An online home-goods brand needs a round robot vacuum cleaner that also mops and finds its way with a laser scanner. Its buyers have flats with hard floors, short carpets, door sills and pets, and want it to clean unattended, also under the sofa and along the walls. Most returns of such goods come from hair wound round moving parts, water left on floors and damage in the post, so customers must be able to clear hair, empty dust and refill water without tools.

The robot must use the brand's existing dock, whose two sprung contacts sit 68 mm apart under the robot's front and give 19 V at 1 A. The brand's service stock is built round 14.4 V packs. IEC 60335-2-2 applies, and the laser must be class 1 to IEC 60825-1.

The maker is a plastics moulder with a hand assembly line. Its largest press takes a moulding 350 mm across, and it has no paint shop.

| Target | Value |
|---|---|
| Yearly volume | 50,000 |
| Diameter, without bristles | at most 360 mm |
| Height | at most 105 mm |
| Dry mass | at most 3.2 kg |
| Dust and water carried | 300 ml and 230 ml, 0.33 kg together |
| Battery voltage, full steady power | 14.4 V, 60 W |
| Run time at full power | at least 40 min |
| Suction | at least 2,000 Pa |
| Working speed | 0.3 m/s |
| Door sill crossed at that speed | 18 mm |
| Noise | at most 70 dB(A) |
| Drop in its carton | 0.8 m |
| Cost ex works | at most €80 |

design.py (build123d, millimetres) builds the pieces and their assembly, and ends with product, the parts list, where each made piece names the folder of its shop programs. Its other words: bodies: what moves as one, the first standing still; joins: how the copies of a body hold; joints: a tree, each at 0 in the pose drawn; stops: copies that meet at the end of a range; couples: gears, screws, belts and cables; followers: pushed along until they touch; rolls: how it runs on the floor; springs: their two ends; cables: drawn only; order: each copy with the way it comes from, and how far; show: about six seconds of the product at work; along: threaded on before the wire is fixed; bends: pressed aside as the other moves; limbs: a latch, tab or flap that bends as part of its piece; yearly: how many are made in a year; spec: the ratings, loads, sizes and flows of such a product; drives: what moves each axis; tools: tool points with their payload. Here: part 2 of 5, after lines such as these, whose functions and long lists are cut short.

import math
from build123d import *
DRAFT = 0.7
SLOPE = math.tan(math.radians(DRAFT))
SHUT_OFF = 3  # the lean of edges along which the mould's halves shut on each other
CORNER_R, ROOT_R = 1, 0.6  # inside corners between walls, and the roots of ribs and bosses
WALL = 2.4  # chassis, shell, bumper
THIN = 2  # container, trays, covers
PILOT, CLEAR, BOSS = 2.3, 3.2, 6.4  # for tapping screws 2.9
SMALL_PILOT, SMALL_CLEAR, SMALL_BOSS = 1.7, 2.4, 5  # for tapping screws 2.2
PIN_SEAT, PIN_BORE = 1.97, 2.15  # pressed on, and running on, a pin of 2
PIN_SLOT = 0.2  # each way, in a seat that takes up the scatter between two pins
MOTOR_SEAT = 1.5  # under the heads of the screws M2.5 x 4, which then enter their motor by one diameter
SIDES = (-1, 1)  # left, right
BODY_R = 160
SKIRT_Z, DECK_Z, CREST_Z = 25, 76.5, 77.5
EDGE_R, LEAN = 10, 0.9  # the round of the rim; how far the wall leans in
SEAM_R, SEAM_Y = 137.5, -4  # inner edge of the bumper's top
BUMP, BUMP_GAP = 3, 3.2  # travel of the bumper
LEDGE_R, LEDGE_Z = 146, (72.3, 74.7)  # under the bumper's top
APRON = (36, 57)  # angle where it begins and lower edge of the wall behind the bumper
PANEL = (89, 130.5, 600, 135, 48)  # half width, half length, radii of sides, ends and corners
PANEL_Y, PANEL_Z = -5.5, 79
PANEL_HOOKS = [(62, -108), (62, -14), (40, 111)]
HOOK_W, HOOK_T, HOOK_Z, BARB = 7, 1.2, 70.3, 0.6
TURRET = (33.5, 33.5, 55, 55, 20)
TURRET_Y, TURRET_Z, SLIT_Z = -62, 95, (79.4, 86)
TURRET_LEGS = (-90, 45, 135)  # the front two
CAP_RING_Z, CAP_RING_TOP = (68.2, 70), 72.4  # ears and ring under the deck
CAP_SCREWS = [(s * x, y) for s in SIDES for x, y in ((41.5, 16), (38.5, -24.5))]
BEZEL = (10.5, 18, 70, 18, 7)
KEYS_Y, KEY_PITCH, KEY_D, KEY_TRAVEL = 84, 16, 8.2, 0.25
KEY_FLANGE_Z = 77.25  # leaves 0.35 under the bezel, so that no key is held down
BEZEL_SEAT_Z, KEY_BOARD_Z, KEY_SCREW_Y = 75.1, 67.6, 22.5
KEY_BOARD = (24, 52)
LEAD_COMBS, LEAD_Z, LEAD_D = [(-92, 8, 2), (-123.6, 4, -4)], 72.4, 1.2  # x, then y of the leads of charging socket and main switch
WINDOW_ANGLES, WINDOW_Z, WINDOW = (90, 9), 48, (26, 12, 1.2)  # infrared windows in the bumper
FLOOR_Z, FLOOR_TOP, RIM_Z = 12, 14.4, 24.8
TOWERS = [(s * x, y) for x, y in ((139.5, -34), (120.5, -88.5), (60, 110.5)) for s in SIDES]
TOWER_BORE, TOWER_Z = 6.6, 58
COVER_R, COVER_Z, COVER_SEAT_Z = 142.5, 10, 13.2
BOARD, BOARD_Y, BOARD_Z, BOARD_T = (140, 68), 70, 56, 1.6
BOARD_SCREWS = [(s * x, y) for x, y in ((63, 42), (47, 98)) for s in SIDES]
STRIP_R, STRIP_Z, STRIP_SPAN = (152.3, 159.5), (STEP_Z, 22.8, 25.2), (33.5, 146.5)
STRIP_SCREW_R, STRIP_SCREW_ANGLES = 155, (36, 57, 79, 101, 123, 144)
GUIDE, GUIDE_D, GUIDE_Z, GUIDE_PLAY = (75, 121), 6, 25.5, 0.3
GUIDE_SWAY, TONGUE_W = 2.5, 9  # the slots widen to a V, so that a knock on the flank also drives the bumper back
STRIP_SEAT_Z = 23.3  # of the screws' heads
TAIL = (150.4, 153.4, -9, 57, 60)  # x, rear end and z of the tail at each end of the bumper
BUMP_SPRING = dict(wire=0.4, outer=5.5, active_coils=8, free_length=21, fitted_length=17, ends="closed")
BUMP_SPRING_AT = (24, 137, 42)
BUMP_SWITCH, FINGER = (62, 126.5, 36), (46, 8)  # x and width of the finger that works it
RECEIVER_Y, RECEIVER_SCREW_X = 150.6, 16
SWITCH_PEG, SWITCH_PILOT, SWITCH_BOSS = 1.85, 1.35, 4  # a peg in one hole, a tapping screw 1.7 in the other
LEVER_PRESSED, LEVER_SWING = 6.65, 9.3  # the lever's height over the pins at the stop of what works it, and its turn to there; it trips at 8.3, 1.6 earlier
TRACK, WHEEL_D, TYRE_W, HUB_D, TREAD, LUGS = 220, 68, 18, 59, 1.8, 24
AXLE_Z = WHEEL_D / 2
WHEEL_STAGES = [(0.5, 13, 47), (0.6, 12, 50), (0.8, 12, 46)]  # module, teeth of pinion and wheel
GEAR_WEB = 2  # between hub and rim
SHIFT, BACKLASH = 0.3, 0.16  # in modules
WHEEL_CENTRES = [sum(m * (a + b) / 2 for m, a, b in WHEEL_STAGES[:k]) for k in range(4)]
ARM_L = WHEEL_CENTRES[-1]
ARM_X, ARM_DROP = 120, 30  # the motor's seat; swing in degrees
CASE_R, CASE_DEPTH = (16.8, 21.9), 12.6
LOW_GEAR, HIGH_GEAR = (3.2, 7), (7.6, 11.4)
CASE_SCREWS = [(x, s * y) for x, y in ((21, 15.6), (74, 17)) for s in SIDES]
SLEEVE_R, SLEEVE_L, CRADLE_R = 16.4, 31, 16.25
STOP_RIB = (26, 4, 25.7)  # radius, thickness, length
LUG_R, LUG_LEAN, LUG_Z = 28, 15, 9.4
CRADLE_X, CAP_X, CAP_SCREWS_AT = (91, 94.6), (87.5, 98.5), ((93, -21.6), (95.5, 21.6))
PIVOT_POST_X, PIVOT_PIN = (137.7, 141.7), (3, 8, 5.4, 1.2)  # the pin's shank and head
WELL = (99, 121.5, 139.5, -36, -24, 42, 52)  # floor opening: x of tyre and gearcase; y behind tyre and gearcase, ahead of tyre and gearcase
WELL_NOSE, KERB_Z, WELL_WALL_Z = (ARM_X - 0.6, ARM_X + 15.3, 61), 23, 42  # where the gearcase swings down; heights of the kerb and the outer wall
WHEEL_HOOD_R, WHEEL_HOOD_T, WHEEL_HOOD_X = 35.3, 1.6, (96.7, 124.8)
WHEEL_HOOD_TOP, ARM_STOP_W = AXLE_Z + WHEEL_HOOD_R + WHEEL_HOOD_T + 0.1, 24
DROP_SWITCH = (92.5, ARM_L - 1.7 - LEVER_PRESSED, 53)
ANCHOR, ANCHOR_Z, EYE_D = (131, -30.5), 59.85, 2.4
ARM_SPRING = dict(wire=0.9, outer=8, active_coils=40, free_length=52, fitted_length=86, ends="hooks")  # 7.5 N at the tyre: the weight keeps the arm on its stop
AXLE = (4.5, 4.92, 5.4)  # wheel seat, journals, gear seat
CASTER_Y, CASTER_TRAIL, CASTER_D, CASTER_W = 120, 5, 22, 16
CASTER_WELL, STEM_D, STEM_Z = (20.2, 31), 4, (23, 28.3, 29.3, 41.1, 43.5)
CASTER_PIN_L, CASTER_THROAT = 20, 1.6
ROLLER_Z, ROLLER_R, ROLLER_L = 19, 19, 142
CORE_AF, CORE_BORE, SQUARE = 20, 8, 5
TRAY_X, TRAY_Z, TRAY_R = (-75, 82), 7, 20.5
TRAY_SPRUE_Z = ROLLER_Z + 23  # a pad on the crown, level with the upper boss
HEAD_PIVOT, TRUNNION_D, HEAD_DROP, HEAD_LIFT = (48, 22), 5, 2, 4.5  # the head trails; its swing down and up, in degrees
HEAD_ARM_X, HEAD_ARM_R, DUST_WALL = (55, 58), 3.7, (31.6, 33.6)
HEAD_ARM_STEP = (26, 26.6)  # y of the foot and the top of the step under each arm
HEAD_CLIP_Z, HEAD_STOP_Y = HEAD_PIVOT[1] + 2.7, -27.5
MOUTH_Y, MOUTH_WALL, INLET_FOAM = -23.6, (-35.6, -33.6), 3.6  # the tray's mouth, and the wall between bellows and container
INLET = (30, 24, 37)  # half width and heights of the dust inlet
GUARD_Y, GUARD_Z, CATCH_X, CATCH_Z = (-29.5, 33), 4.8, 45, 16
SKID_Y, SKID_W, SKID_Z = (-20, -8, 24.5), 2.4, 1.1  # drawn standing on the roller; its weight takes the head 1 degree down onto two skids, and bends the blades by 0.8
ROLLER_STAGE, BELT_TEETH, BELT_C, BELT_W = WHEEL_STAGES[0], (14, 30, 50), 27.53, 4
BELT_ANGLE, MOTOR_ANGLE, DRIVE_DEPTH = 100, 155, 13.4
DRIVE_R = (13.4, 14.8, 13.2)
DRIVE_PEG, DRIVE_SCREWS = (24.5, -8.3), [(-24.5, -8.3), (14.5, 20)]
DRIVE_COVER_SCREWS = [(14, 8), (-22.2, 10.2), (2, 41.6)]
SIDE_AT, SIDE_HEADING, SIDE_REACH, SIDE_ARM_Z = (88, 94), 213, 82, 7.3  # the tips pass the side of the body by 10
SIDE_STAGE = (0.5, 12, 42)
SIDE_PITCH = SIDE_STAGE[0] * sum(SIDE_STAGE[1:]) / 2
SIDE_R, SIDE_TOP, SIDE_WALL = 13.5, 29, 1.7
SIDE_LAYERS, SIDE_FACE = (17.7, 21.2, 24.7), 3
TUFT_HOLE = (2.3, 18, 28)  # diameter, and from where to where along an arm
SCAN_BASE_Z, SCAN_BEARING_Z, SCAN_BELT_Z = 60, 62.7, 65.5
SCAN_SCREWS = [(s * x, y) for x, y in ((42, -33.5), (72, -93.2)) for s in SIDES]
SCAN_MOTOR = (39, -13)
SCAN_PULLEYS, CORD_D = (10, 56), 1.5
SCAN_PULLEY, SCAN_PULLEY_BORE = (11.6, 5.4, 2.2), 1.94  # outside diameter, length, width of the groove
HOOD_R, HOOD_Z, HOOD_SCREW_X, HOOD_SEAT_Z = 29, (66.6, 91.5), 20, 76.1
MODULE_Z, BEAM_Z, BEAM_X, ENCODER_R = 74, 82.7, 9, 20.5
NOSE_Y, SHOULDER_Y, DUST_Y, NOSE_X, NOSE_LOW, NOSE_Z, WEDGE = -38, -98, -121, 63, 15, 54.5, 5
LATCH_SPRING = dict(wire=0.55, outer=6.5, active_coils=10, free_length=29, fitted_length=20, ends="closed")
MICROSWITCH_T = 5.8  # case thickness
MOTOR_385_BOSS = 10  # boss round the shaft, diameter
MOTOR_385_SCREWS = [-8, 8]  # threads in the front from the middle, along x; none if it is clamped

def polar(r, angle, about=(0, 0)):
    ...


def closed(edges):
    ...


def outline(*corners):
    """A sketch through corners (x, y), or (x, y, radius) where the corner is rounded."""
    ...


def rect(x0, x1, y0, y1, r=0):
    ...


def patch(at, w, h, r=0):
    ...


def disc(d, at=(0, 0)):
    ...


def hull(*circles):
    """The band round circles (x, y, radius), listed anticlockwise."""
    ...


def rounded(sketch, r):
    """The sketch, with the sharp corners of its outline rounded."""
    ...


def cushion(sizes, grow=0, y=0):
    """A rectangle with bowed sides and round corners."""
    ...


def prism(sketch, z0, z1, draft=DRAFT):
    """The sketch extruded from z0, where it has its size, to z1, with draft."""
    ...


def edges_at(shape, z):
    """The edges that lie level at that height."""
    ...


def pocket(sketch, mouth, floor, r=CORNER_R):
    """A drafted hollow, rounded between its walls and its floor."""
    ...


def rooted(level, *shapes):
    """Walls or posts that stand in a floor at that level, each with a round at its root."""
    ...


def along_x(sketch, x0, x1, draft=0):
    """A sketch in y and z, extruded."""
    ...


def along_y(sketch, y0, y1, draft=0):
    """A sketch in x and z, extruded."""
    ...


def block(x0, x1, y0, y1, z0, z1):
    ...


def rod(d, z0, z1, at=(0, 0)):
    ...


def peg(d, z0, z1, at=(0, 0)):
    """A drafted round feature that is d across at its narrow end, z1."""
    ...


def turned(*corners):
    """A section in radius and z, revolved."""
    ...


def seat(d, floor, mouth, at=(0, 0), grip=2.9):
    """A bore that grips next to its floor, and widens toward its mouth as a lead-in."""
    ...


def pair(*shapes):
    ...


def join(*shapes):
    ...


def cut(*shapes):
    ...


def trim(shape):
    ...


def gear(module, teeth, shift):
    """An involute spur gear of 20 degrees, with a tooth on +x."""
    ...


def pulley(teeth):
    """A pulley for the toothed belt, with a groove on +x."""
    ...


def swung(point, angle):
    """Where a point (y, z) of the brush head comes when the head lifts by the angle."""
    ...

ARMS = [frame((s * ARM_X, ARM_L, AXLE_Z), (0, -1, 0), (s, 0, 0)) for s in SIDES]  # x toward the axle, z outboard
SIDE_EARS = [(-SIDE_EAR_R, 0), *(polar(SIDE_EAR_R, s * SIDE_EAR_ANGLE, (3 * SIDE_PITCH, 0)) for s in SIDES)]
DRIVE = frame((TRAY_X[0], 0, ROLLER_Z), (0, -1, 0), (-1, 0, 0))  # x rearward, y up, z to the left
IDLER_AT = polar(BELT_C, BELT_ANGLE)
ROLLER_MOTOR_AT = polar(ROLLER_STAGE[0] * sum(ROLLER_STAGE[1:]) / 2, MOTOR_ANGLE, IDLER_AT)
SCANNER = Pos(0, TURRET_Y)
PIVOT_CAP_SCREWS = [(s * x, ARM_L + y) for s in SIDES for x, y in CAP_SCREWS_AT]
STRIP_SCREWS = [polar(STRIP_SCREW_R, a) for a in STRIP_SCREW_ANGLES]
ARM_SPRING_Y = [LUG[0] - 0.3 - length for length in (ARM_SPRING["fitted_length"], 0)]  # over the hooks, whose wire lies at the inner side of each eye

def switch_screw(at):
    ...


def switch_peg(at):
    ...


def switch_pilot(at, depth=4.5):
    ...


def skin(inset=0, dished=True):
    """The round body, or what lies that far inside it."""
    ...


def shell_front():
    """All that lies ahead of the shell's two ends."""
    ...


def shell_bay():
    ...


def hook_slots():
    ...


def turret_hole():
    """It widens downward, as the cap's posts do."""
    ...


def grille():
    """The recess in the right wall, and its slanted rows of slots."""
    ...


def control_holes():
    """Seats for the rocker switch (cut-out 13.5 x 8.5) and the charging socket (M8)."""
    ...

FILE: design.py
def make_top_shell():
    under, deck_r, deck_y = DECK_Z - WALL, SEAM_R - BUMP_GAP, SEAM_Y
    with BuildPart() as shell:
        join(skin())
        cut(skin(WALL))
        # the front is set back for the bumper, and carries a ledge under its top
        cut(shell_front() - peg(2 * deck_r, 0, CREST_Z + 3, (0, deck_y)), shell_bay())
        join(prism((disc(2 * LEDGE_R) - disc(2 * deck_r - 5, (0, deck_y))) & rect(-200, 200, -BUMP_GAP - 3, 200), *LEDGE_Z, 0))
        apron = turned((LEDGE_R - 2.4, LEDGE_Z[0], CORNER_R), (LEDGE_R - 4, LEDGE_Z[0]), (LEDGE_R - 4, LEDGE_Z[0] + 1), (LEDGE_R - 0.1, LEDGE_Z[0] + 1), (LEDGE_R - 0.35, APRON[1]), (LEDGE_R - 2.15, APRON[1]))
        join(apron & prism(outline((0, 0), polar(400, APRON[0]), polar(400, 180 - APRON[0])), LEDGE_Z[1], 50))
        # collar round the turret, seat for the keys, sleeves for the panel's hooks, screw bosses
        join(prism(cushion(TURRET, 2.1, TURRET_Y), DECK_Z - 1, SLIT_Z[0]), prism(patch((0, KEYS_Y), 35, 62, 5), under + 1, under - 1.1),
             *pair(*(prism(rect(x - HOOK_T - 2.4, x + 1.7, y - HOOK_W / 2 - 1.8, y + HOOK_W / 2 + 1.8, 1), under + 1, HOOK_Z) for x, y in PANEL_HOOKS)),
             *(peg(BOSS - 0.4, under + 1.5, TOWER_Z, at) for at in TOWERS))
        cut(turret_hole(), *hook_slots(), prism(patch((0, KEYS_Y), 31.4, 58.4, 3.2), BEZEL_SEAT_Z, DECK_Z + 1, 0), prism(patch((0, KEYS_Y), KEY_BOARD[0] + 2, KEY_BOARD[1] + 1.5, 2), under - 2, DECK_Z, 0),
            *(peg(PILOT - 0.25, TOWER_Z - 1, under, at) for at in TOWERS))
        cut(prism(patch((0, KEYS_Y), 33, 8), BEZEL_SEAT_Z, DECK_Z + 1, 0))  # clears the vestige of the bezel's gate
        # ribs that keep the bumper's tails down, ribs that back the wheel arms' stops, combs that grip the leads above roller drive and wheel
        join(*pair(prism(rect(TAIL[0] - 2, BODY_R, -7.2, -5.4), CREST_Z, TAIL[4] + 0.25) & skin(1), prism(patch((-LEAD_COMBS[1][0], 0), 1.8, ARM_STOP_W), under + 1, WHEEL_HOOD_TOP + 0.05)))
        x, jack_y, switch_y = LEAD_COMBS[0]
        join(prism(rect(x - 0.8, x + 0.8, switch_y - 3, jack_y + 3), under + 1, LEAD_Z - 2))
        cut(*(block(x - 2, x + 2, y - LEAD_D + 0.05, y + LEAD_D - 0.05, LEAD_Z - 3, LEAD_Z + 0.9) for x, *leads in LEAD_COMBS for y in leads))
        cut(*pair(*grille()))
        cut(*control_holes())
    return shell.part


def make_top_panel():
    with BuildPart() as panel:
        join(prism(cushion(PANEL, 0, PANEL_Y), DECK_Z, PANEL_Z, 2))
        fillet(panel.faces().sort_by(Axis.Z)[-1].edges(), 1.2)
        cut(prism(cushion(TURRET, 2.8, TURRET_Y), DECK_Z - 1, PANEL_Z + 1, -2), prism(cushion(BEZEL, 0.15, KEYS_Y), DECK_Z - 1, PANEL_Z + 1, -2))
        cut(prism(cushion(BEZEL, 0.15, KEYS_Y), PANEL_Z - 0.8, PANEL_Z + 0.2, -50))  # bevel round the keys
        for x, y in PANEL_HOOKS:
            hook = outline((x - HOOK_T - 0.1, DECK_Z + 1), (x - HOOK_T + 0.05, HOOK_Z - 2), (x - 0.1, HOOK_Z - 2), (x + BARB, HOOK_Z - 0.5), (x + BARB, HOOK_Z - 0.05), (x, HOOK_Z - 0.05), (x, DECK_Z + 1))
            join(*pair(along_y(hook, y - HOOK_W, y + HOOK_W) & prism(patch((x, y), 10, HOOK_W), DECK_Z + 1, HOOK_Z - 3)))
    return panel.part


def turret_body(grow=0, top=TURRET_Z):
    return prism(cushion(TURRET, 0.2 + grow), CAP_RING_Z[0], top)


def turret_slit():
    """From the cap's lower edge, the posts and the inside of the ring lean outward."""
    return prism(cushion(TURRET, 0.2 - SLOPE * (SLIT_Z[1] - CAP_RING_Z[0])), SLIT_Z[1], CAP_RING_Z[0] - 1, -SHUT_OFF)


def make_turret_cap():
    with BuildPart() as cap:
        join(turret_body())
        fillet(cap.faces().sort_by(Axis.Z)[-1].edges(), 1.6)
        cut(pocket(cushion(TURRET, 0.2 - THIN), CAP_RING_Z[0], TURRET_Z - THIN), prism(cushion(TURRET, -3.2), TURRET_Z - 0.3, TURRET_Z + 1, -30))  # the top is sunk inside a narrow rim
        # the slit leaves three posts
        cut(block(-50, 50, -50, 50, CAP_RING_Z[0] - 1, SLIT_Z[1]))
        posts = [Rot(0, 0, a) * prism(rect(HOOD_R + 0.8, 45, -1.1, 1.1), TURRET_Z - THIN + 0.3, CAP_RING_Z[0]) for a in TURRET_LEGS]
        join(*(post & room for post in posts for room in (turret_body(-1), turret_slit())))
        # the ring under the deck, by which it is screwed down
        ring = prism(cushion(TURRET, 4.2), CAP_RING_Z[0], CAP_RING_TOP) - turret_slit()
        ears = [prism(hull((x, y, 3.2), (0.7 * x, 0.7 * y, 5)) - cushion(TURRET, 2), *CAP_RING_Z, 0) for x, y in CAP_SCREWS]
        feet = [Rot(0, 0, a) * block(25, 45, -0.78, 0.78, CAP_RING_Z[0], CAP_RING_TOP) & prism(cushion(TURRET, 2) - cushion(TURRET, -1), 60, 80, 0) for a in TURRET_LEGS]
        join(ring, *ears, *feet)
        cut(*(rod(SMALL_CLEAR, 60, 75, at) for at in CAP_SCREWS))
    return cap.part


def make_key_bezel():
    board = KEY_BOARD_Z + BOARD_T
    with BuildPart() as bezel:
        join(prism(cushion(BEZEL), DECK_Z - 0.5, PANEL_Z + 0.2, 2))
        fillet(bezel.faces().sort_by(Axis.Z)[-1].edges(), 0.5)
        join(prism(patch((0, 0), 31, 58, 3), BEZEL_SEAT_Z, DECK_Z, 0), *(peg(SMALL_BOSS, BEZEL_SEAT_Z + 0.5, board, (0, s * KEY_SCREW_Y)) for s in SIDES))
        cut(prism(cushion(BEZEL, -1.6), BEZEL_SEAT_Z - 1, PANEL_Z - 1.4))
        cut(*(rod(KEY_D + 0.4, DECK_Z, PANEL_Z + 1, (0, s * KEY_PITCH / 2)) for s in SIDES), *(rod(SMALL_PILOT, board - 1, BEZEL_SEAT_Z + 0.3, (0, s * KEY_SCREW_Y)) for s in SIDES))
    return bezel.part


def make_key():
    """A lit key; its stem stands on the tactile switch."""
    r, under, stem = KEY_D / 2, KEY_FLANGE_Z, KEY_BOARD_Z + BOARD_T + 4.3
    with BuildPart() as key:
        join(turned((0, stem), (1.3, stem), (1.4, under + 0.4), (r - 1.2, under + 0.4), (r - 1.15, under - 1.2), (r + 1, under - 1.2), (r + 1, under), (r, under), (r - 0.04, PANEL_Z + 0.5, 0.5), (0, PANEL_Z + 0.5)))
    return key.part


def bare_board(size, holes, d):
    with BuildPart() as board:
        with BuildSketch():
            RectangleRounded(*size, 2)
            with Locations(*holes):
                Circle(d / 2, mode=Mode.SUBTRACT)
        extrude(amount=BOARD_T)
    return board.part


def make_key_board():
    return bare_board(KEY_BOARD, [(0, s * KEY_SCREW_Y) for s in SIDES], SMALL_CLEAR)


def make_main_board():
    return bare_board(BOARD, [(x, y - BOARD_Y) for x, y in BOARD_SCREWS], CLEAR)


# ================================================================ Bumper

def bumper_room(inset=WALL):
    """Inside the bumper; the underside of its top rises inward."""
    top = CREST_Z - inset
    return turned((0, SKIRT_Z - 1), (BODY_R - inset, SKIRT_Z - 1), (BODY_R - LEAN - inset, top - 0.15, EDGE_R - inset), (125, top + 0.55), (0, top + 0.55))


def bumper_ends():
    return prism(rect(-200, 200, -200, 0.6), SKIRT_Z - 2, CREST_Z + 2)


def window_cores(grow):
    """The outlines of the front and the side window, drawn out ahead and to the right."""
    front, side = (patch((across, WINDOW_Z), WINDOW[0] + grow, WINDOW[1] + grow, 3 + grow / 2) for across in (0, polar(BODY_R - 1.4, WINDOW_ANGLES[1])[1]))
    return [along_y(front, 150, 200), along_x(side, 145, 200)]


def make_bumper():
    x, y, z = BUMP_SPRING_AT
    seat_y = y + BUMP_SPRING["fitted_length"]
    with BuildPart() as bumper:
        join(skin(0, False))
        cut(bumper_room(), bumper_ends(), prism(disc(2 * SEAM_R, (0, SEAM_Y)), CREST_Z - 4, CREST_Z + 1, -2), block(-200, 200, -9, 200, 0, STRIP_Z[2]))
        # bosses for the strip, seats for the springs, fingers for the switches, bosses for the receiver
        finger = patch((FINGER[0], BUMP_SWITCH[2] + MICROSWITCH_T / 2), FINGER[1], 2.2)
        inside = [*(prism(hull((*at, 2.4), (*polar(BODY_R, a), 2.4)), STRIP_Z[2] + 6.5, STRIP_Z[2]) for at, a in zip(STRIP_SCREWS, STRIP_SCREW_ANGLES)),
                  *pair(along_y(disc(7, (x, z)), seat_y + 4, seat_y, DRAFT), along_y(disc(4.2, (x, z)), seat_y + 1, seat_y - 3, 3),
                        along_y(finger, 154, BUMP_SWITCH[1] + LEVER_PRESSED + BUMP, DRAFT), along_y(disc(SMALL_BOSS + 0.2, (RECEIVER_SCREW_X, WINDOW_Z)), 159, RECEIVER_Y, DRAFT))]
        join(*(feature & skin(1, False) for feature in inside))
        # tails that run inside the shell's ends
        x0, x1, end, low, high = TAIL
        join(*pair(along_y(rect(x0 - 0.5, BODY_R, low - 0.5, high), 45, end, DRAFT) & skin(1, False) - block(x1, BODY_R + 1, end - 1, 0.7, low - 1, high + 1)))
        cut(*(rod(SMALL_PILOT, SKIRT_Z, STRIP_Z[2] + 5.2, at) for at in STRIP_SCREWS), *pair(along_y(disc(SMALL_PILOT, (RECEIVER_SCREW_X, WINDOW_Z)), RECEIVER_Y - 1, RECEIVER_Y + 6)))
        cut(*(core - skin(WINDOW[2] + 0.05, False) for core in window_cores(0.1)))
        cut(*window_cores(-4))
    return bumper.part


def make_bumper_strip():
    (inner, outer), (low, under, top) = STRIP_R, STRIP_Z
    with BuildPart() as strip:
        join(turned((inner, under), (outer - 1.8, under), (outer - 1.65, low), (outer - 0.15, low, 0.6), (outer, top), (inner, top)))
        trim(prism(outline((0, 0), polar(400, STRIP_SPAN[0]), polar(400, STRIP_SPAN[1])), top + 1, low - 1))
        # tongues and pegs that run in the chassis
        join(*pair(prism(rect(GUIDE[0] - TONGUE_W / 2, GUIDE[0] + TONGUE_W / 2, GUIDE[1] - 3.8, 150, 2) & disc(2 * inner + 3), under, top, 0), peg(GUIDE_D - 0.1, top - 1, top + 3, GUIDE)))
        cut(*pair(peg(GUIDE_D - 3.4, under - 1, top + 1.5, GUIDE)), *(prism(hull((*at, 2.4), (*polar(inner - 0.5, a), 2.4)), under - 0.1, STRIP_SEAT_Z, 0) for at, a in zip(STRIP_SCREWS, STRIP_SCREW_ANGLES)))
        cut(*(rod(SMALL_CLEAR, under - 0.1, top + 1, at) for at in STRIP_SCREWS))
    return strip.part


def make_sensor_window():
    """A curved pane, built where the front one sits."""
    with BuildPart() as pane:
        join(along_y(patch((0, WINDOW_Z), *WINDOW[:2], 3), 150, 170))
        trim(skin(0, False))
        cut(skin(WINDOW[2], False))
    return pane.part


# ================================================================ Wheel modules

def case_outline(grow=0):
    return hull((0, 0, CASE_R[0] + grow), (ARM_L, 0, CASE_R[1] + grow))


def case_with_ears():
    return rounded(case_outline() + [disc(SMALL_BOSS + 0.5, at) for at in CASE_SCREWS[2:]], CORNER_R)


def motor_mount():
    """The holes for a motor 385, its screws on y, and the recess for their heads."""
    return [rod(MOTOR_385_BOSS + 0.1, -1, 3), *(rod(2.8, -1, 3, (0, y)) for y in MOTOR_385_SCREWS), prism(hull(*((0, y, 2.7) for y in MOTOR_385_SCREWS)), MOTOR_SEAT, 3, 0)]


def make_left_gearcase():
    """z runs outboard from the motor's seat; +y is up."""
    rib_r, rib_t, rib_l = STOP_RIB
    lug = polar(LUG_R, 90 + LUG_LEAN)
    with BuildPart() as case:
        join(prism(case_with_ears(), CASE_DEPTH, 0))
        # sleeve round the motor, which is the arm's inboard pivot; the rib that meets the lower stop; the spring's lug
        sleeve_wall = turned((0, 0.5), (SLEEVE_R + 1, 0.5), (SLEEVE_R + 1, 0), (SLEEVE_R, 0, ROOT_R), (SLEEVE_R - SLOPE * SLEEVE_L, -SLEEVE_L), (0, -SLEEVE_L))
        join(sleeve_wall & prism(case_outline(), CASE_DEPTH, -SLEEVE_L), Rot(0, 0, 90 + ARM_DROP) * prism(rect(SLEEVE_R - 1.5, rib_r, -rib_t / 2, rib_t / 2), CASE_DEPTH, -rib_l),
             prism(hull((lug[0] - 5.3, lug[1] - 0.6, 3), (-8, 12.5, 5.5)) + hull((*lug, EYE_D), (lug[0] - 5, lug[1], EYE_D - 0.05)), LUG_Z + 0.2, CASE_DEPTH, 0))
        # the rib's roots are rounded as far as the pivot cap
        roots = rounded(disc(2 * (SLEEVE_R + SLOPE * CASE_DEPTH)) + rect(0, rib_r - 3, -rib_t / 2, rib_t / 2), CORNER_R) & rect(SLEEVE_R - 1.5, rib_r - 5, -rib_t, rib_t)
        join(Rot(0, 0, 90 + ARM_DROP) * prism(roots, CASE_DEPTH, CAP_X[1] + 1.5 - ARM_X))
        # the axle's hub and the lip that keeps hair out
        join(peg(13, 0.5, -4, (ARM_L, 0)), Pos(ARM_L, 0) * turned((9.8, 0.5), (11.4, 0.5), (11.3, -3.5), (9.9, -3.5)))
        fillet([edge for edge in edges_at(case, 0) if edge.is_closed and edge.center().X > CASE_R[0] * 2], ROOT_R)
        cut(pocket(case_outline(-1.8), CASE_DEPTH, THIN), pocket(disc(28 + 2 * SLOPE * SLEEVE_L), -SLEEVE_L, 0))
        join(*(peg(SMALL_BOSS, 1, CASE_DEPTH, at) for at in CASE_SCREWS[:2]), *(rod(5, 1, LOW_GEAR[0] - 0.2, (x, 0)) for x in WHEEL_CENTRES[1:3]), rod(13, 1, LOW_GEAR[0] - 0.2, (ARM_L, 0)))
        cut(*motor_mount(), rod(EYE_D, LUG_Z, CASE_DEPTH + 1, lug), seat(8.96, -2, 3, (ARM_L, 0)), rod(5.6, -5, 0, (ARM_L, 0)),
            *(rod(PIN_SEAT, 1.1, 4, (x, 0)) for x in WHEEL_CENTRES[1:3]), *(peg(SMALL_PILOT - 0.2, CASE_DEPTH + 1, 1.5, at) for at in CASE_SCREWS))
    return case.part


def make_right_gearcase():
    with BuildPart() as case:
        join(make_left_gearcase().mirror(Plane.XZ))
    return case.part


def make_gearcase_cover():
    top, inner = CASE_DEPTH + THIN, HIGH_GEAR[1] + 0.2
    with BuildPart() as cover:
        join(prism(case_with_ears(), CASE_DEPTH, top, 0))
        join(prism(case_outline(-1.95) - case_outline(-3.1) & rect(-20, 8, -30, 30), CASE_DEPTH + 0.5, inner, 0), peg(8, top - 0.5, top + 2.8), peg(12.6, top - 0.5, top + 3.8, (ARM_L, 0)),
             *(rod(5, inner, top - 0.5, (x, 0)) for x in WHEEL_CENTRES[1:3]), rod(12.6, inner, top - 0.5, (ARM_L, 0)))
        cut(rod(3.15, CASE_DEPTH + 1, top + 4), seat(8.96, inner + 5, inner, (ARM_L, 0)), *(rod(SMALL_CLEAR, inner, top + 1, at) for at in CASE_SCREWS))
        # the second gear's pin has a round seat; the first gear's has a slot that points to it, and grips across
        slot = hull(*((WHEEL_CENTRES[1] + s * PIN_SLOT, 0, PIN_SEAT / 2) for s in SIDES))
        cut(*(prism(plan, inner - 1, top - 1.1, 0) for plan in (slot, disc(PIN_SEAT, (WHEEL_CENTRES[2], 0)))))
    return cover.part


def make_left_pivot_cap():
    with BuildPart() as cap:
        join(make_right_pivot_cap().mirror(Plane.YZ))
    return cap.part


def make_right_pivot_cap():
    """Closes the cradle. The rear end of its notch stops the arm of a lifted robot; it carries the wheel-drop switch."""
    x, y, z = DROP_SWITCH
    screws, pivot = PIVOT_CAP_SCREWS[2:], (ARM_L, AXLE_Z)
    ahead = [polar(r, 90 - ARM_DROP, polar(2.3, -ARM_DROP, pivot)) for r in (10, 30)]
    with BuildPart() as cap:
        join(along_x(disc(2 * (CRADLE_R + WALL), pivot), 80, 105), prism(patch((x, y), 20, 2.7), AXLE_Z + 10, z))
        trim(prism(rect(*CAP_X, ARM_L - 30, ARM_L + 30), AXLE_Z, z + 1))
        join(prism(hull(*((*at, 3.3) for at in screws)), AXLE_Z, AXLE_Z + WALL, 0), peg(SWITCH_BOSS, AXLE_Z + 10, z, switch_screw(DROP_SWITCH)), switch_peg(DROP_SWITCH))
        cut(switch_pilot(DROP_SWITCH, 6), along_x(disc(2 * CRADLE_R, pivot), 80, 105), along_x(outline((ARM_L - 1.6, AXLE_Z + 10), *ahead, (ARM_L - 1.6, AXLE_Z + 30)), ARM_X - STOP_RIB[2] - 0.3, 105),
            *(rod(CLEAR, AXLE_Z - 1, AXLE_Z + 4, at) for at in screws))
    return cap.part

def make_left_wheel_hood():
    with BuildPart() as hood:
        join(make_right_wheel_hood().mirror(Plane.YZ))
    return hood.part


def wheel_hood_drum(inset=0):
    """Its skirt flares for the wheel's swing."""
    r = WHEEL_HOOD_R + WHEEL_HOOD_T - inset
    return along_x(hull((0, AXLE_Z, r), (1.2, AXLE_Z - 18, r + 1.9)), 90, 200)


def wheel_hood_body(inset=0):
    """A drum over the tyre, or the room inside it."""
    (inner, outer), low = WHEEL_HOOD_X, KERB_Z + 0.1 - 4 * bool(inset)
    body = (wheel_hood_drum(inset) & prism(rect(inner - 0.2 + inset, outer + 0.4 - WALL * bool(inset), -60, 60), low, 80)).solid()
    return body.fillet(CORNER_R, [edge for edge in body.edges() if edge.bounding_box().size.X < 1 and edge.center().Z > low + 1]) if inset else body


def wheel_hood_step():
    """Where the hood stands on the wall beside the wheel."""
    return prism(rect(60, WELL[0] + 0.2, -80, 80), AXLE_Z, KERB_Z - 1, -SHUT_OFF)


def gearcase_room(reach=CASE_DEPTH):
    """Where the right gearcase passes the hood, which touches it only over the axle."""
    rear, top, half = -CASE_R[1] - 0.8, AXLE_Z + CASE_R[1], ARM_STOP_W / 2
    notch = outline((rear - 1.8, KERB_Z - 1), (45, KERB_Z - 1), (45, top - 3), (half, top), (half - 0.4, top - 6), (0.4 - half, top - 6), (-half, top - 1), (rear, top - 1, 3))
    return [along_x(notch, ARM_X - 0.8, ARM_X + reach), ARMS[1] * prism(case_outline(0.02 + SLOPE * (reach - CASE_DEPTH)), reach, -0.8)]


def make_right_wheel_hood():
    """Closes the wheel's well. Its outer wall is the arm's upper stop: it stands on the gearcase right over the axle, under a rib of the shell. Its rear ear anchors the spring."""
    (inner, outer), (x, y), screw_at = WHEEL_HOOD_X, ANCHOR, PIVOT_CAP_SCREWS[2]
    eye, ear_z = (x, ARM_SPRING_Y[0] - 0.3), AXLE_Z + WALL
    wall = prism(rect(outer - WALL - 0.1, outer + 0.4, -60, 60), KERB_Z + 0.1, 80)
    with BuildPart() as hood:
        join(wheel_hood_body())
        join(wall & prism(rect(inner, x, -ARM_STOP_W / 2 - 0.3, ARM_STOP_W / 2 + 0.3), 50, WHEEL_HOOD_TOP), wall & prism(rect(inner, x, y - 3.6, -ARM_STOP_W / 2 - 3), 40, ANCHOR_Z + WALL))
        join(prism(hull((x, y, 3.2), (outer - 1.3, y, 3.25)) & rect(outer - 1.3, 140, -60, 0), ANCHOR_Z, ANCHOR_Z + WALL, 0), prism(hull((x, y, EYE_D), (*eye, EYE_D + 0.05)), ANCHOR_Z, ANCHOR_Z + WALL, 0),
             prism(hull((*screw_at, 2.9), (inner + 1, screw_at[1] - 4, 4)) & rect(80, inner + 1, 0, 60), ear_z, ear_z + THIN, 0))
        cut(wheel_hood_body(WHEEL_HOOD_T), *gearcase_room(), wheel_hood_step())
        cut(rod(CLEAR, ANCHOR_Z - 1, ANCHOR_Z + 3, ANCHOR), rod(EYE_D, ANCHOR_Z - 1, ANCHOR_Z + 3, eye), rod(CLEAR, ear_z - 1, ear_z + 3, screw_at))
    return hood.part


def cluster(wheel, wheel_z, pinion, pinion_z, bore=PIN_BORE):
    """A wheel (module, teeth) with a thinned web, and a pinion's outline on one side of it."""
    (z0, z1), above = wheel_z, pinion_z[1] > wheel_z[1]
    with BuildPart() as part:
        join(prism(gear(*wheel, -SHIFT), z0, z1, 0), prism(pinion, *pinion_z, 0))
        web = disc(wheel[0] * (wheel[1] - 3.1) - 3.4) - disc(bore + 3.4)
        cut(prism(web, *((z0 - 1, z1 - GEAR_WEB) if above else (z0 + GEAR_WEB, z1 + 1)), 0), rod(bore, -1, 40))
    return part.part


def make_first_gear():
    (m1, _, z1), (m2, z2, _) = WHEEL_STAGES[:2]
    return cluster((m1, z1), LOW_GEAR, gear(m2, z2, SHIFT), (LOW_GEAR[1], HIGH_GEAR[1]))


def make_second_gear():
    (m1, _, z1), (m2, z2, _) = WHEEL_STAGES[1:]
    return cluster((m1, z1), HIGH_GEAR, gear(m2, z2, SHIFT), (LOW_GEAR[0], HIGH_GEAR[0]))


def make_axle_gear():
    module, _, teeth = WHEEL_STAGES[2]
    with BuildPart() as part:
        join(prism(gear(module, teeth, -SHIFT), *LOW_GEAR, 0), peg(10, LOW_GEAR[1] - 1, HIGH_GEAR[1]))
        cut(prism(disc(module * teeth - 7) - disc(10.4), LOW_GEAR[0] + 2.2, LOW_GEAR[1] + 1, 0), rod(AXLE[2] - 0.08, 0, 13))
    return part.part


def pinion(module, teeth, width, bore):
    with BuildPart() as part:
        join(prism(gear(module, teeth, SHIFT), 0, width, 0))
        cut(rod(bore - 0.06, -1, width + 1))
    return part.part


def make_motor_pinion():
    return pinion(*WHEEL_STAGES[0][:2], 4.5, 2.3)


def axle_profile():
    wheel, journal, hub = (d / 2 for d in AXLE)
    return [(0, -17.5), (wheel - 0.4, -17.5), (wheel, -17), (wheel, -5), (journal, -4.5), (journal, 3.1), (hub, 3.6), (hub, 11), (journal, 11.5), (journal, 15.8), (journal - 0.4, 16.3), (0, 16.3)]


def make_axle():
    """Knurled under the wheel and under the gear."""
    with BuildPart() as axle:
        join(turned(*axle_profile()))
    return axle.part


def pivot_pin_profile():
    d, length, head_d, head_h = PIVOT_PIN
    return [(0, -length), (d / 2 - 0.3, -length), (d / 2, 0.4 - length), (d / 2, 0), (head_d / 2, 0), (head_d / 2, head_h - 0.4), (head_d / 2 - 0.4, head_h), (0, head_h)]


def make_pivot_pin():
    """Knurled in the chassis' post and plain in the gearcase's cover; it is prised out by its head to change the wheel module."""
    with BuildPart() as pin:
        join(turned(*pivot_pin_profile()))
    return pin.part


def hub_body():
    return prism(disc(HUB_D), TYRE_W / 2, -TYRE_W / 2)


def make_wheel_hub():
    low = -TYRE_W / 2
    with BuildPart() as hub:
        join(hub_body())
        cut(prism(disc(HUB_D - 2 * THIN), -low, low + WALL))
        join(peg(9.2, low + 1, 5.4), turned((11.9, low + 1), (13.8, low + 1), (13.55, 8), (12.15, 8)))  # the ring overlaps the gearcase's lip
        fillet(edges_at(hub, low + WALL), CORNER_R)
        join(*(Rot(0, 0, 60 * k) * prism(rect(4, HUB_D / 2 - 1, -0.75, 0.75), low + 1, 1) for k in range(6)))
        cut(seat(AXLE[0] - 0.06, low + 1.3, 5.4, grip=8.5))
    return hub.part


def make_tyre():
    """Two staggered rows of lugs."""
    r, step = WHEEL_D / 2, 360 / LUGS
    with BuildPart() as tyre:
        for s in SIDES:
            edges = []
            for at in (step * (k + s / 4) for k in range(LUGS)):
                a, b, c, d = polar(r - TREAD, at - 0.37 * step), polar(r, at - 0.32 * step), polar(r, at + 0.32 * step), polar(r - TREAD, at + 0.37 * step)
                edges += [Edge.make_line(a, b), Edge.make_three_point_arc(b, polar(r, at), c), Edge.make_line(c, d), Edge.make_line(d, polar(r - TREAD, at + 0.63 * step))]
            join(prism(closed(edges), 0, s * TYRE_W / 2))
        cut(hub_body())
    return tyre.part


def coil(spring):
    with BuildPart() as tube:
        with BuildSketch():
            Circle(spring["outer"] / 2)
            Circle(spring["outer"] / 2 - spring["wire"], mode=Mode.SUBTRACT)
        extrude(amount=spring["fitted_length"])
    return tube.part


def make_wheel_spring():
    return coil(ARM_SPRING)


def make_bumper_spring():
    return coil(BUMP_SPRING)


def make_latch_spring():
    return coil(LATCH_SPRING)


# ================================================================ Caster

def caster_slot():
    """The roller's pin snaps in from below, so that the roller pulls out for cleaning."""
    y, z, half = -CASTER_TRAIL, CASTER_D / 2, CASTER_THROAT / 2
    throat = outline((y - half, z), (y - half, z - 1.2), (y - 1.6, z - 4), (y + 1.6, z - 4), (y + half, z - 1.2), (y + half, z))
    return along_x(disc(PIN_SEAT + 0.03, (y, z)) + throat, -CASTER_PIN_L / 2 - 0.2, CASTER_PIN_L / 2 + 0.2)


def make_caster_fork():
    axle, top = (-CASTER_TRAIL, CASTER_D / 2), 26
    with BuildPart() as fork:
        join(turned((0, 13), (19.2, 13), (18.9, top, 4), (0, top)))
        cut(turned((0, 12), (17.4, 12), (17.1, top - THIN, 2), (0, top - THIN)))
        cheek = along_x(hull((*axle, 3.4), (-4, top + 2, 9)), 0, 20) & prism(rect(CASTER_W / 2 + 0.3, CASTER_W / 2 + 3.3, -14, 10), top - 1, 5)
        join(*pair(cheek), peg(8.6, top - 1, STEM_Z[1]), rod(8, STEM_Z[0], top - 1))
        cut(rod(STEM_D - 0.08, STEM_Z[0] - 1, STEM_Z[1] + 1), caster_slot())
    return fork.part


def make_caster_roller():
    r, half = CASTER_D / 2, CASTER_W / 2
    with BuildPart() as roller:
        with BuildSketch(Plane.XZ):
            with BuildLine():
                ThreePointArc((r - 1.8, -half), (r, 0), (r - 1.8, half))
                Polyline((r - 1.8, half), (r - 3.5, half), (r - 3.3 - 0.6, 1), (3.1, 1), (2.9, half), (PIN_BORE / 2, half), (PIN_BORE / 2, -half), (2.9, -half), (3.1, -1), (r - 3.9, -1), (r - 3.5, -half), (r - 1.8, -half))
            make_face()
        revolve(axis=Axis.Z)
    return roller.part


def stem_profile(groove=True):
    r, (foot, under, over, clip, tip) = STEM_D / 2, STEM_Z
    notch = [(r, clip), (1.6, clip), (1.6, clip + 0.65), (r, clip + 0.65)] * groove
    return [(0, foot), (r - 0.3, foot), (r, foot + 0.4), (r, under), (3.4, under), (3.4, over), (r, over), *notch, (r, tip - 0.4), (r - 0.3, tip), (0, tip)]


def make_caster_stem():
    """Knurled in the fork; the groove takes an E-clip DIN 6799 3.2."""
    with BuildPart() as stem:
        join(turned(*stem_profile()))
    return stem.part


# ================================================================ Brush head

def tray_section(r, low):
    return outline((-r - 0.3, low), (r + 0.3, low), (r - 0.1, ROLLER_Z + r, r - 0.2), (0.1 - r, ROLLER_Z + r, r - 0.2))


def tray_room(grow=0):
    room = (along_x(tray_section(TRAY_R + grow, TRAY_Z - 1), -90, 90) & prism(rect(-100, TRAY_X[1] - THIN + grow, -40, 40), TRAY_Z - 1, 50)).solid()
    return room.fillet(CORNER_R, [edge for edge in room.edges() if edge.center().X > TRAY_X[1] / 2 and edge.center().Z > TRAY_Z])


def tray_throat():
    half, low, high = INLET
    return along_x(outline((MOUTH_Y - 1, low), (-10, low + 0.3), (-2, high - 0.4), (MOUTH_Y - 1, high)), -40, 40) & along_y(rect(-half, half, 0, 60), MOUTH_Y - 1, 0, DRAFT)


def make_brush_tray():
    (left, right), (half, low, high), (y, z) = TRAY_X, INLET, HEAD_PIVOT
    with BuildPart() as tray:
        join(along_x(tray_section(TRAY_R + THIN, TRAY_Z), left - 1, right + 1), rod(4, ROLLER_Z, TRAY_SPRUE_Z))
        # duct to the container, with a flange for the bellows
        join(prism(rect(-half - 2.4, half + 2.4, MOUTH_Y - 1, -4), low - 2.2, high + THIN), prism(rect(-half - 4, half + 4, MOUTH_Y - 1, MOUTH_Y + 2.2), low - 4, high + 4))
        # bosses for the drive case, ledges for the guard's catches, and the ribs beside them that keep the guard from sliding
        join(*(prism(rect(left - 1, left + 8, -u - 3.1, -u + 3.1), TRAY_Z if v < 0 else 30, ROLLER_Z + v + 3) for u, v in (DRIVE_PEG, *DRIVE_SCREWS)),
             *pair(prism(rect(CATCH_X - 5, CATCH_X + 5, -23.7, 23.7), TRAY_Z, CATCH_Z)))
        trim(prism(rect(left - 5, right, -40, 40), TRAY_Z, 60))
        cut(block(left - 5, left, -40, 40, 0, 60), block(-half - 5, half + 5, -40, MOUTH_Y, 0, 60))
        join(*pair(*(prism(patch((CATCH_X + s * 5.1, 0), 1.8, 51), TRAY_Z, CATCH_Z + 1) for s in SIDES)))
        # arms by which the head trails, with the trunnions on their inner faces
        arm = outline((TRAY_R, TRAY_Z), (HEAD_ARM_STEP[0], TRAY_Z), (HEAD_ARM_STEP[1], z - HEAD_ARM_R), (y + HEAD_ARM_R, z - HEAD_ARM_R, HEAD_ARM_R - 0.1), (y + HEAD_ARM_R, z + HEAD_ARM_R, HEAD_ARM_R - 0.1), (TRAY_R - 2, z + HEAD_ARM_R + 2))
        join(*pair(along_x(arm, 50, 65) & prism(rect(*HEAD_ARM_X, TRAY_R - 3, 60), TRAY_Z, 40), along_x(disc(TRUNNION_D, HEAD_PIVOT), HEAD_ARM_X[0] + 1, HEAD_ARM_X[0] - 4.4)))
        fillet([edge for edge in tray.edges() if abs(abs(edge.center().X) - sum(HEAD_ARM_X) / 2) < 2 and edge.bounding_box().size.Z > 3 and edge.center().Y < TRAY_R + 3], CORNER_R)
        cut(tray_room())
        cut(tray_throat(), *(DRIVE * rod(SMALL_PILOT, -6.2, 1, at) for at in DRIVE_SCREWS), DRIVE * rod(2.5, -5, 1, DRIVE_PEG))
        # guides for the roller's bearing block, and its stop, which stands back from the block's gate
        guides = [prism(rect(right - 7.2, right - 1, s * 7.1, s * 9.4), 42, TRAY_Z) for s in SIDES] + [prism(rect(right - 5.6, right - 1, -0.9, 0.9), 42, ROLLER_Z + 7.05)]
        join(*(guide & tray_room(1) for guide in guides))
        roots = [edge for edge in tray.edges().filter_by(GeomType.LINE) if abs(edge.center().X - right + THIN) < 0.5 and edge.bounding_box().size.Z > 10]
        fillet([edge for edge in roots if abs(edge.center().Y) < 1 or 8 < abs(edge.center().Y) < 10], ROOT_R)  # not in the corners that the block fills
    return tray.part


def catch_taper():
    """A catch and the window under its barb narrow upward together."""
    return prism(rect(CATCH_X - 4.2, CATCH_X + 4.2, 21.8, 30), GUARD_Z - 1, 30, SHUT_OFF)


def catch_windows():
    window = catch_taper() & block(0, 80, 0, 23.85, 0, CATCH_Z + 0.5)
    return pair(window, window.mirror(Plane.XZ))


def guard_section():
    """The nose is a ramp for sills; the tail meets the chassis' floor when the head is lifted."""
    rear, front = GUARD_Y
    tail = [swung((y, FLOOR_Z), -HEAD_LIFT) for y in (HEAD_STOP_Y + 1, rear - 1)]
    return outline((tail[0][0], TRAY_Z), *tail, (tail[1][0], GUARD_Z), (front - 6.6, GUARD_Z), (front, COVER_Z - 1), (front, COVER_Z + 0.4), (front - 0.8, COVER_Z + 0.4), (front - 5.2, TRAY_Z))


def make_roller_guard():
    """Its four catches have ramps both ways: a finger in the opening pulls it off."""
    (left, right), (heel, sole, toe) = TRAY_X, SKID_Y
    catch = outline((23.85, TRAY_Z - 1), (25.4, TRAY_Z - 1), (25.1, CATCH_Z + 3), (24.1, CATCH_Z + 3), (23.1, CATCH_Z + 0.9), (23.1, CATCH_Z + 0.5), (23.75, CATCH_Z - 0.05))
    skid = outline((heel - 8, GUARD_Z + 0.5), (heel - 8, GUARD_Z), (heel, SKID_Z, 6), (sole, SKID_Z, 30), (toe, GUARD_Z), (toe, GUARD_Z + 0.5))
    with BuildPart() as guard:
        join(along_x(guard_section(), left + 0.1, right + 2))
        join(*(along_x(skid, x - 2, x + SKID_W + 2) & prism(rect(x, x + SKID_W, -40, 40), GUARD_Z + 0.5, -1) for x in (left + 0.3, ROLLER_L / 2 + 3)))
        cut(prism(rect(-ROLLER_L / 2 - 1, ROLLER_L / 2 + 2.5, -16.5, 16.5, 2), 0, 10, 0), *catch_windows())
        arm = along_x(catch, CATCH_X - 6, CATCH_X + 6) & catch_taper()
        join(*pair(arm, arm.mirror(Plane.XZ)), prism(rect(right + 0.2, right + 2, -15, 15), TRAY_Z - 1, TRAY_Z + 2.5))
    return guard.part


def lip_profile():
    return [(-23.5, GUARD_Z), (-23.5, GUARD_Z - 1), (-19.5, GUARD_Z - 1), (-17.1, SKID_Z - 0.6), (-16.1, SKID_Z - 0.3), (-18, GUARD_Z)]  # the edge stands out under the skids, and wipes the floor


def make_guard_lip():
    with BuildPart() as lip:
        join(along_x(outline(*lip_profile()), -ROLLER_L / 2, ROLLER_L / 2))
    return lip.part


def make_head_clip():
    """Shuts a trunnion in its cradle; its skirts straddle the post."""
    with BuildPart() as clip:
        join(prism(rect(-7.4, 3.6, -5, 5, 1.5), 0, 1.8, 0), *(block(-2, 2, s * 3.5, s * 5, -2.5, 0) for s in SIDES))
        cut(rod(CLEAR, -1, 3))
    return clip.part


def drive_outline(grow=0):
    return hull((0, 0, DRIVE_R[0] + grow), (*IDLER_AT, DRIVE_R[1] + grow), (*ROLLER_MOTOR_AT, DRIVE_R[2] + grow))


def drive_with_ears():
    return drive_outline() + [disc(SMALL_BOSS + 0.4, at) for at in DRIVE_COVER_SCREWS]


def make_drive_case():
    """Closes the tray's left end; carries the motor, the gear stage and the belt."""
    foot = TRAY_Z - ROLLER_Z
    end = (disc(2 * (TRAY_R + THIN)) + rect(-22.7, 22.7, foot, 0) + rect(-27.6, 27.6, foot, foot + 7, 1) + disc(6.4, DRIVE_SCREWS[1])) & rect(-40, 40, foot, 40)
    with BuildPart() as case:
        join(prism(end + drive_outline(-1) + disc(29, ROLLER_MOTOR_AT), 0, THIN, 0), prism(drive_with_ears(), 0, DRIVE_DEPTH))
        cut(pocket(drive_outline(-1.8), DRIVE_DEPTH, THIN))
        join(peg(19.6, 1, 6.2), peg(2.3, 1, -4, DRIVE_PEG), rod(5, 1, LOW_GEAR[0] - 0.2, IDLER_AT))
        cut(seat(16.06, 1.2, 6.2), rod(14, -1, 2), *(Pos(*ROLLER_MOTOR_AT) * Rot(0, 0, MOTOR_ANGLE) * hole for hole in motor_mount()),
            rod(PIN_SEAT, 0.9, 4, IDLER_AT), *(rod(SMALL_CLEAR, -1, 3, at) for at in DRIVE_SCREWS), *(peg(SMALL_PILOT - 0.2, DRIVE_DEPTH + 1, 1.5, at) for at in DRIVE_COVER_SCREWS))
    return case.part


def make_drive_cover():
    inner = DRIVE_DEPTH - 0.8
    with BuildPart() as cover:
        join(prism(drive_with_ears(), DRIVE_DEPTH, DRIVE_DEPTH + THIN, 0), rod(5, inner, DRIVE_DEPTH + THIN + 0.8, IDLER_AT), rod(7.4, inner, DRIVE_DEPTH + 1))
        join(prism((drive_outline(-1.95) - drive_outline(-3)) & disc(34, ROLLER_MOTOR_AT), DRIVE_DEPTH + 0.5, inner - 0.4, 0))
        cut(rod(2.03, inner - 1, DRIVE_DEPTH + 1.75, IDLER_AT), rod(4.2, inner - 1, DRIVE_DEPTH + 1.05), *(rod(SMALL_CLEAR, inner, DRIVE_DEPTH + 3, at) for at in DRIVE_COVER_SCREWS))
    return cover.part


def make_belt_gear():
    return cluster(ROLLER_STAGE[::2], LOW_GEAR, pulley(BELT_TEETH[0]), (LOW_GEAR[1], DRIVE_DEPTH - 1))


def make_roller_pulley():
    """Runs in a bearing 688, shut in by the cover; its square drives the roller, and is tapered so that the roller can be swung out."""
    top = DRIVE_DEPTH - 1
    with BuildPart() as part:
        join(prism(pulley(BELT_TEETH[1]), 7.8, top, 0), rod(21.6, 6.7, 7.8), rod(10, 6.2, 7), turned((0, 7), (4.04, 7), (4.04, 1.4), (3.8, 0.8), (3.76, -1.8), (0, -1.8)),
             prism(patch((0, 0), SQUARE, SQUARE, 0.8), -1.8, -3.8, 0), prism(patch((0, 0), SQUARE, SQUARE, 0.8), -3.8, -7, 9), rod(4, top - 3, top + 1.8))
        cut(prism(disc(14) - disc(6.4), top + 1, 8.8, 0), peg(1.9, -8, 7.5), rod(1.8, 7, top + 3))
    return part.part


def core_profile():
    """An octagon with four T-slots."""
    r = CORE_AF / 2
    side = [(r, -4.6), (r, -1.15), (8.25, -1.15), (8.25, -2.05), (6.55, -2.05), (6.55, 2.05), (8.25, 2.05), (8.25, 1.15), (r, 1.15), (r, 4.6)]
    return [p for x, y in [(1, 0), (0, 1), (-1, 0), (0, -1)] for p in [(u * x - v * y, u * y + v * x) for u, v in side]]


def make_roller_core():
    with BuildPart() as core:
        with BuildSketch():
            Polygon(*core_profile(), align=None)
            Rectangle(CORE_BORE, CORE_BORE, mode=Mode.SUBTRACT)
        extrude(amount=ROLLER_L / 2, both=True)
    return core.part


def blade_profile(tip=ROLLER_R):
    half = [(6.6, 2), (8.2, 2), (8.2, 1.1), (CORE_AF / 2 + 0.6, 1.1)] + [(tip, 0.5)] * (tip > CORE_AF / 2 + 1)
    return [(x, -y) for x, y in half] + half[::-1]


def make_roller_blade():
    with BuildPart() as blade:
        with BuildSketch():
            Polygon(*blade_profile(), align=None)
        extrude(amount=ROLLER_L / 2, both=True)
    return blade.part


def roller_cap():
    return [rod(23.6, 0, 2), prism(patch((0, 0), CORE_BORE + 0.08, CORE_BORE + 0.08, 0.5), 1, -2.8, 0), prism(patch((0, 0), CORE_BORE, CORE_BORE, 0.5), -2.8, -8, 2)]


def make_drive_cap():
    with BuildPart() as cap:
        join(*roller_cap())
        cut(prism(patch((0, 0), SQUARE + 0.35, SQUARE + 0.35, 0.5), 2, -6))
    return cap.part


def make_idle_cap():
    with BuildPart() as cap:
        join(*roller_cap(), rod(8, 1, 3.6))
        cut(rod(2.96, -4.4, 5), peg(3.6, -9, -5.6))
    return cap.part


def make_felt_washer():
    with BuildPart() as washer:
        with BuildSketch():
            Circle(8.5)
            Circle(3.7, mode=Mode.SUBTRACT)
        extrude(amount=1.5)
    return washer.part


def make_bearing_block():
    """Lifts out of the tray with the roller; y is up."""
    foot = TRAY_Z - ROLLER_Z
    with BuildPart() as part:
        join(prism(outline((-7, foot), (7, foot), (7, 7, 5), (-7, 7, 5)), 0, 4.9))
        cut(rod(5.92, -1, 4), prism(rect(-5, 5, foot + 2, -5.2, 1), -1, 3))
    return part.part


# ================================================================ Side brushes

def side_outline(grow=0):
    return hull((0, 0, SIDE_R + grow), (3 * SIDE_PITCH, 0, SIDE_R + grow))


def make_side_gear_case():
    """The output is at the origin, the motor three stages along x."""
    floor = FLOOR_TOP + SIDE_WALL
    with BuildPart() as case:
        join(prism(side_outline(), SIDE_TOP, FLOOR_TOP), rod(10.4, FLOOR_Z - 0.3, FLOOR_TOP + 1))
        cut(pocket(side_outline(-SIDE_WALL), SIDE_TOP, floor))
        join(rod(10.4, floor - 1, SIDE_LAYERS[0] - 0.2), *(peg(4.3, floor - 1, SIDE_LAYERS[k] - 0.2, ((k + 1) * SIDE_PITCH, 0)) for k in (0, 1)))
        cut(rod(7.2, 10, 20), *(rod(PIN_SEAT, FLOOR_TOP + 1, 25, (k * SIDE_PITCH, 0)) for k in (1, 2)))
    return case.part


def make_side_gear_cover():
    top, motor = SIDE_TOP + 1.8, (3 * SIDE_PITCH, 0)
    ears = [hull((*at, 2.8), (*((0, 0) if at[0] < 0 else motor), 6)) for at in SIDE_EARS]
    with BuildPart() as cover:
        join(prism(side_outline() + ears, SIDE_TOP, top, 0), *(peg(4.3, SIDE_TOP + 1, z + SIDE_FACE + 0.2, (k * SIDE_PITCH, 0)) for k, z in enumerate(SIDE_LAYERS)))
        join(prism(side_outline(-SIDE_WALL - 0.1) - side_outline(-SIDE_WALL - 1.1), SIDE_TOP + 1, SIDE_TOP - 1, 0))
        cut(rod(6.1, SIDE_TOP - 1, top + 1, motor), *(rod(2.2, SIDE_TOP - 0.5, top + 1, (motor[0], s * 8.5)) for s in SIDES), *(rod(SMALL_CLEAR, SIDE_TOP - 1, top + 1, at) for at in SIDE_EARS),
            *(rod(PIN_SEAT, 20, top - 1.2, (k * SIDE_PITCH, 0)) for k in range(3)))
    return cover.part


def make_side_gear():
    module, small, large = SIDE_STAGE
    step = SIDE_LAYERS[1] - SIDE_LAYERS[0]
    return cluster((module, large), (step, step + SIDE_FACE), gear(module, small, SHIFT), (0, step))


def make_side_pinion():
    return pinion(*SIDE_STAGE[:2], 4, 2)


def make_side_output_gear():
    """The brush snaps over the barbs of its split square, and pulls off over their ramps of 45 degrees."""
    low, foot = SIDE_LAYERS[0], SIDE_ARM_Z - 1.5
    barb = along_x(outline((1.5, foot + 0.21), (2, foot + 0.21), (2.55, foot - 0.34), (2.55, foot - 0.65), (2.1, foot - 1.55), (1.5, foot - 1.55)), -1.6, 1.6)
    with BuildPart() as part:
        join(prism(gear(*SIDE_STAGE[::2], -SHIFT), low, low + SIDE_FACE, 0), rod(7, FLOOR_Z - 0.6, low + 1), prism(patch((0, 0), 4.5, 4.5, 0.5), FLOOR_Z, foot - 1.6), barb, barb.mirror(Plane.XZ))
        cut(prism(disc(16) - disc(6), low + GEAR_WEB, low + 4, 0), rod(PIN_BORE, FLOOR_TOP + 0.8, low + 4), block(-4, 4, -0.8, 0.8, foot - 2, FLOOR_Z))
    return part.part


def make_side_brush_hub(drilled=True):
    z, (d, root, tip) = SIDE_ARM_Z, TUFT_HOLE
    with BuildPart() as hub:
        join(turned((0, z - 1.5), (6.9, z - 1.5), (7, z - 3.4), (8.7, z - 3.4), (8.8, z), (8.7, z + 2.4), (6.9, z + 2.4), (6.8, z), (4.4, z), (4.3, z + 4.05), (0, z + 4.05)))
        join(*(Rot(0, 0, 120 * k) * along_x(disc(4.2, (0, z)), 7.4, tip) for k in range(3)))
        cut(prism(patch((0, 0), 4.51, 4.51, 0.4), z - 2, z + 5, -DRAFT))
        if drilled:
            cut(*(Rot(0, 0, 120 * k) * along_x(disc(d, (0, z)), root, tip + 1) for k in range(3)))
    return hub.part


# ================================================================ Scanner

def lead_groove():
    """The flat lead is taped into it, clear of the container."""
    return block(-3, 3, TURRET_Y, -15, SCAN_BASE_Z - 1, SCAN_BASE_Z + 0.7)


def bay_lead_in():
    return along_x(outline((SHOULDER_Y, SCAN_BASE_Z), (SHOULDER_Y + 5, SCAN_BASE_Z), (SHOULDER_Y, SCAN_BASE_Z + 1.7)), -80, 80)


def make_scanner_base():
    """Also the roof of the container's bay."""
    top, middle = SCAN_BASE_Z + THIN, (0, TURRET_Y)
    props = [SCANNER * Rot(0, 0, a) * prism(rect(HOOD_R + 1.2, HOOD_R + (5.3 if a < 0 else 9), -1.2, 1.2), top - 1, CAP_RING_Z[0]) for a in TURRET_LEGS]
    with BuildPart() as base:
        join(prism(rect(-76.5, 76.5, SHOULDER_Y + 1.5, -27, 4) + hull((*SCAN_MOTOR, 14), (20, -40, 26)), SCAN_BASE_Z, top, 0))
        cut(bay_lead_in())
        # spigot for the bearing 6803, posts for the cap's screws and under its legs, teeth that the light barrier counts
        join(SCANNER * turned((0, top - 1), (10.5, top - 1), (10.5, top), (9.5, top, ROOT_R), (9.5, SCAN_BEARING_Z), (8.46, SCAN_BEARING_Z), (8.46, SCAN_BEARING_Z + 2.9), (8.3, SCAN_BEARING_Z + 5), (0, SCAN_BEARING_Z + 5)),
             *rooted(top, *(SCANNER * peg(SMALL_BOSS, top - 1, CAP_RING_Z[0], at) for at in CAP_SCREWS), *props[1:],
                     *(SCANNER * Rot(0, 0, 24 * k) * prism(patch((ENCODER_R, 0), 1.4, 2.4 if k == 0 else 4), top - 1, top + 4) for k in range(15))), props[0])
        cut(lead_groove(), peg(13.05, 70, top + 1, middle), rod(9, 55, 70, middle), rod(6.1, 55, 70, SCAN_MOTOR), *(rod(2.2, 55, 70, (SCAN_MOTOR[0], SCAN_MOTOR[1] + s * 8.5)) for s in SIDES),
            *(rod(CLEAR, 55, 70, at) for at in SCAN_SCREWS), *(SCANNER * rod(SMALL_PILOT, top, 70, at) for at in CAP_SCREWS))
    return base.part


def make_scanner_rotor():
    belt_r, low, web = (SCAN_PULLEYS[1] - CORD_D) / 2, SCAN_BEARING_Z + 0.6, SCAN_BEARING_Z + 5
    with BuildPart() as rotor:
        join(turned((11.6, web + THIN), (11.6, web), (13.04, web), (13.04, web - 2.9), (13.25, low - 0.4), (14.9, low - 0.4), (15, web), (belt_r - 2.1, web), (belt_r - 2, low),
                    (HOOD_R, low), (HOOD_R, low + 1.2), (belt_r + 0.02, low + 1.2), (belt_r - 0.05, web + THIN)))
        join(*(peg(SMALL_BOSS, web + 1, MODULE_Z, (s * HOOD_SCREW_X, 0)) for s in SIDES))
        cut(prism(patch((0, -ENCODER_R), 5, 7.6), web - 0.5, web + 3, 0), *(rod(SMALL_PILOT, web + 1.1, MODULE_Z + 1, (s * HOOD_SCREW_X, 0)) for s in SIDES))
    return rotor.part


def hood_eyes():
    return [along_y(disc(9.6, (s * BEAM_X, BEAM_Z)), 22, 35) for s in SIDES]


def make_scanner_hood():
    low, top = HOOD_Z
    wells, floor = [(s * HOOD_SCREW_X, 0) for s in SIDES], MODULE_Z + 1.2
    with BuildPart() as hood:
        join(turned((0, top), (HOOD_R - 0.3, top, 2), (HOOD_R, low), (HOOD_R - 1.6, low), (HOOD_R - 1.9, top - 1.6, 0.6), (0, top - 1.6)))
        join(*(peg(8, top - 1, floor, at) for at in wells))
        cut(*(peg(5, top + 1, HOOD_SEAT_Z, at) for at in wells), *(rod(SMALL_CLEAR, floor - 1, top, at) for at in wells), *hood_eyes())
    return hood.part


def make_scanner_pulley():
    """Pressed onto the knurl of the motor's shaft."""
    r, half, floor, mouth = SCAN_PULLEY[0] / 2, SCAN_PULLEY[1] / 2, (SCAN_PULLEYS[0] - CORD_D) / 2, SCAN_PULLEY[2] / 2
    with BuildPart() as part:
        join(turned((0, -half), (r, -half), (r, -mouth), (floor, -CORD_D / 2), (floor, CORD_D / 2), (r, mouth), (r, half), (0, half)))
        Hole(SCAN_PULLEY_BORE / 2)
    return part.part
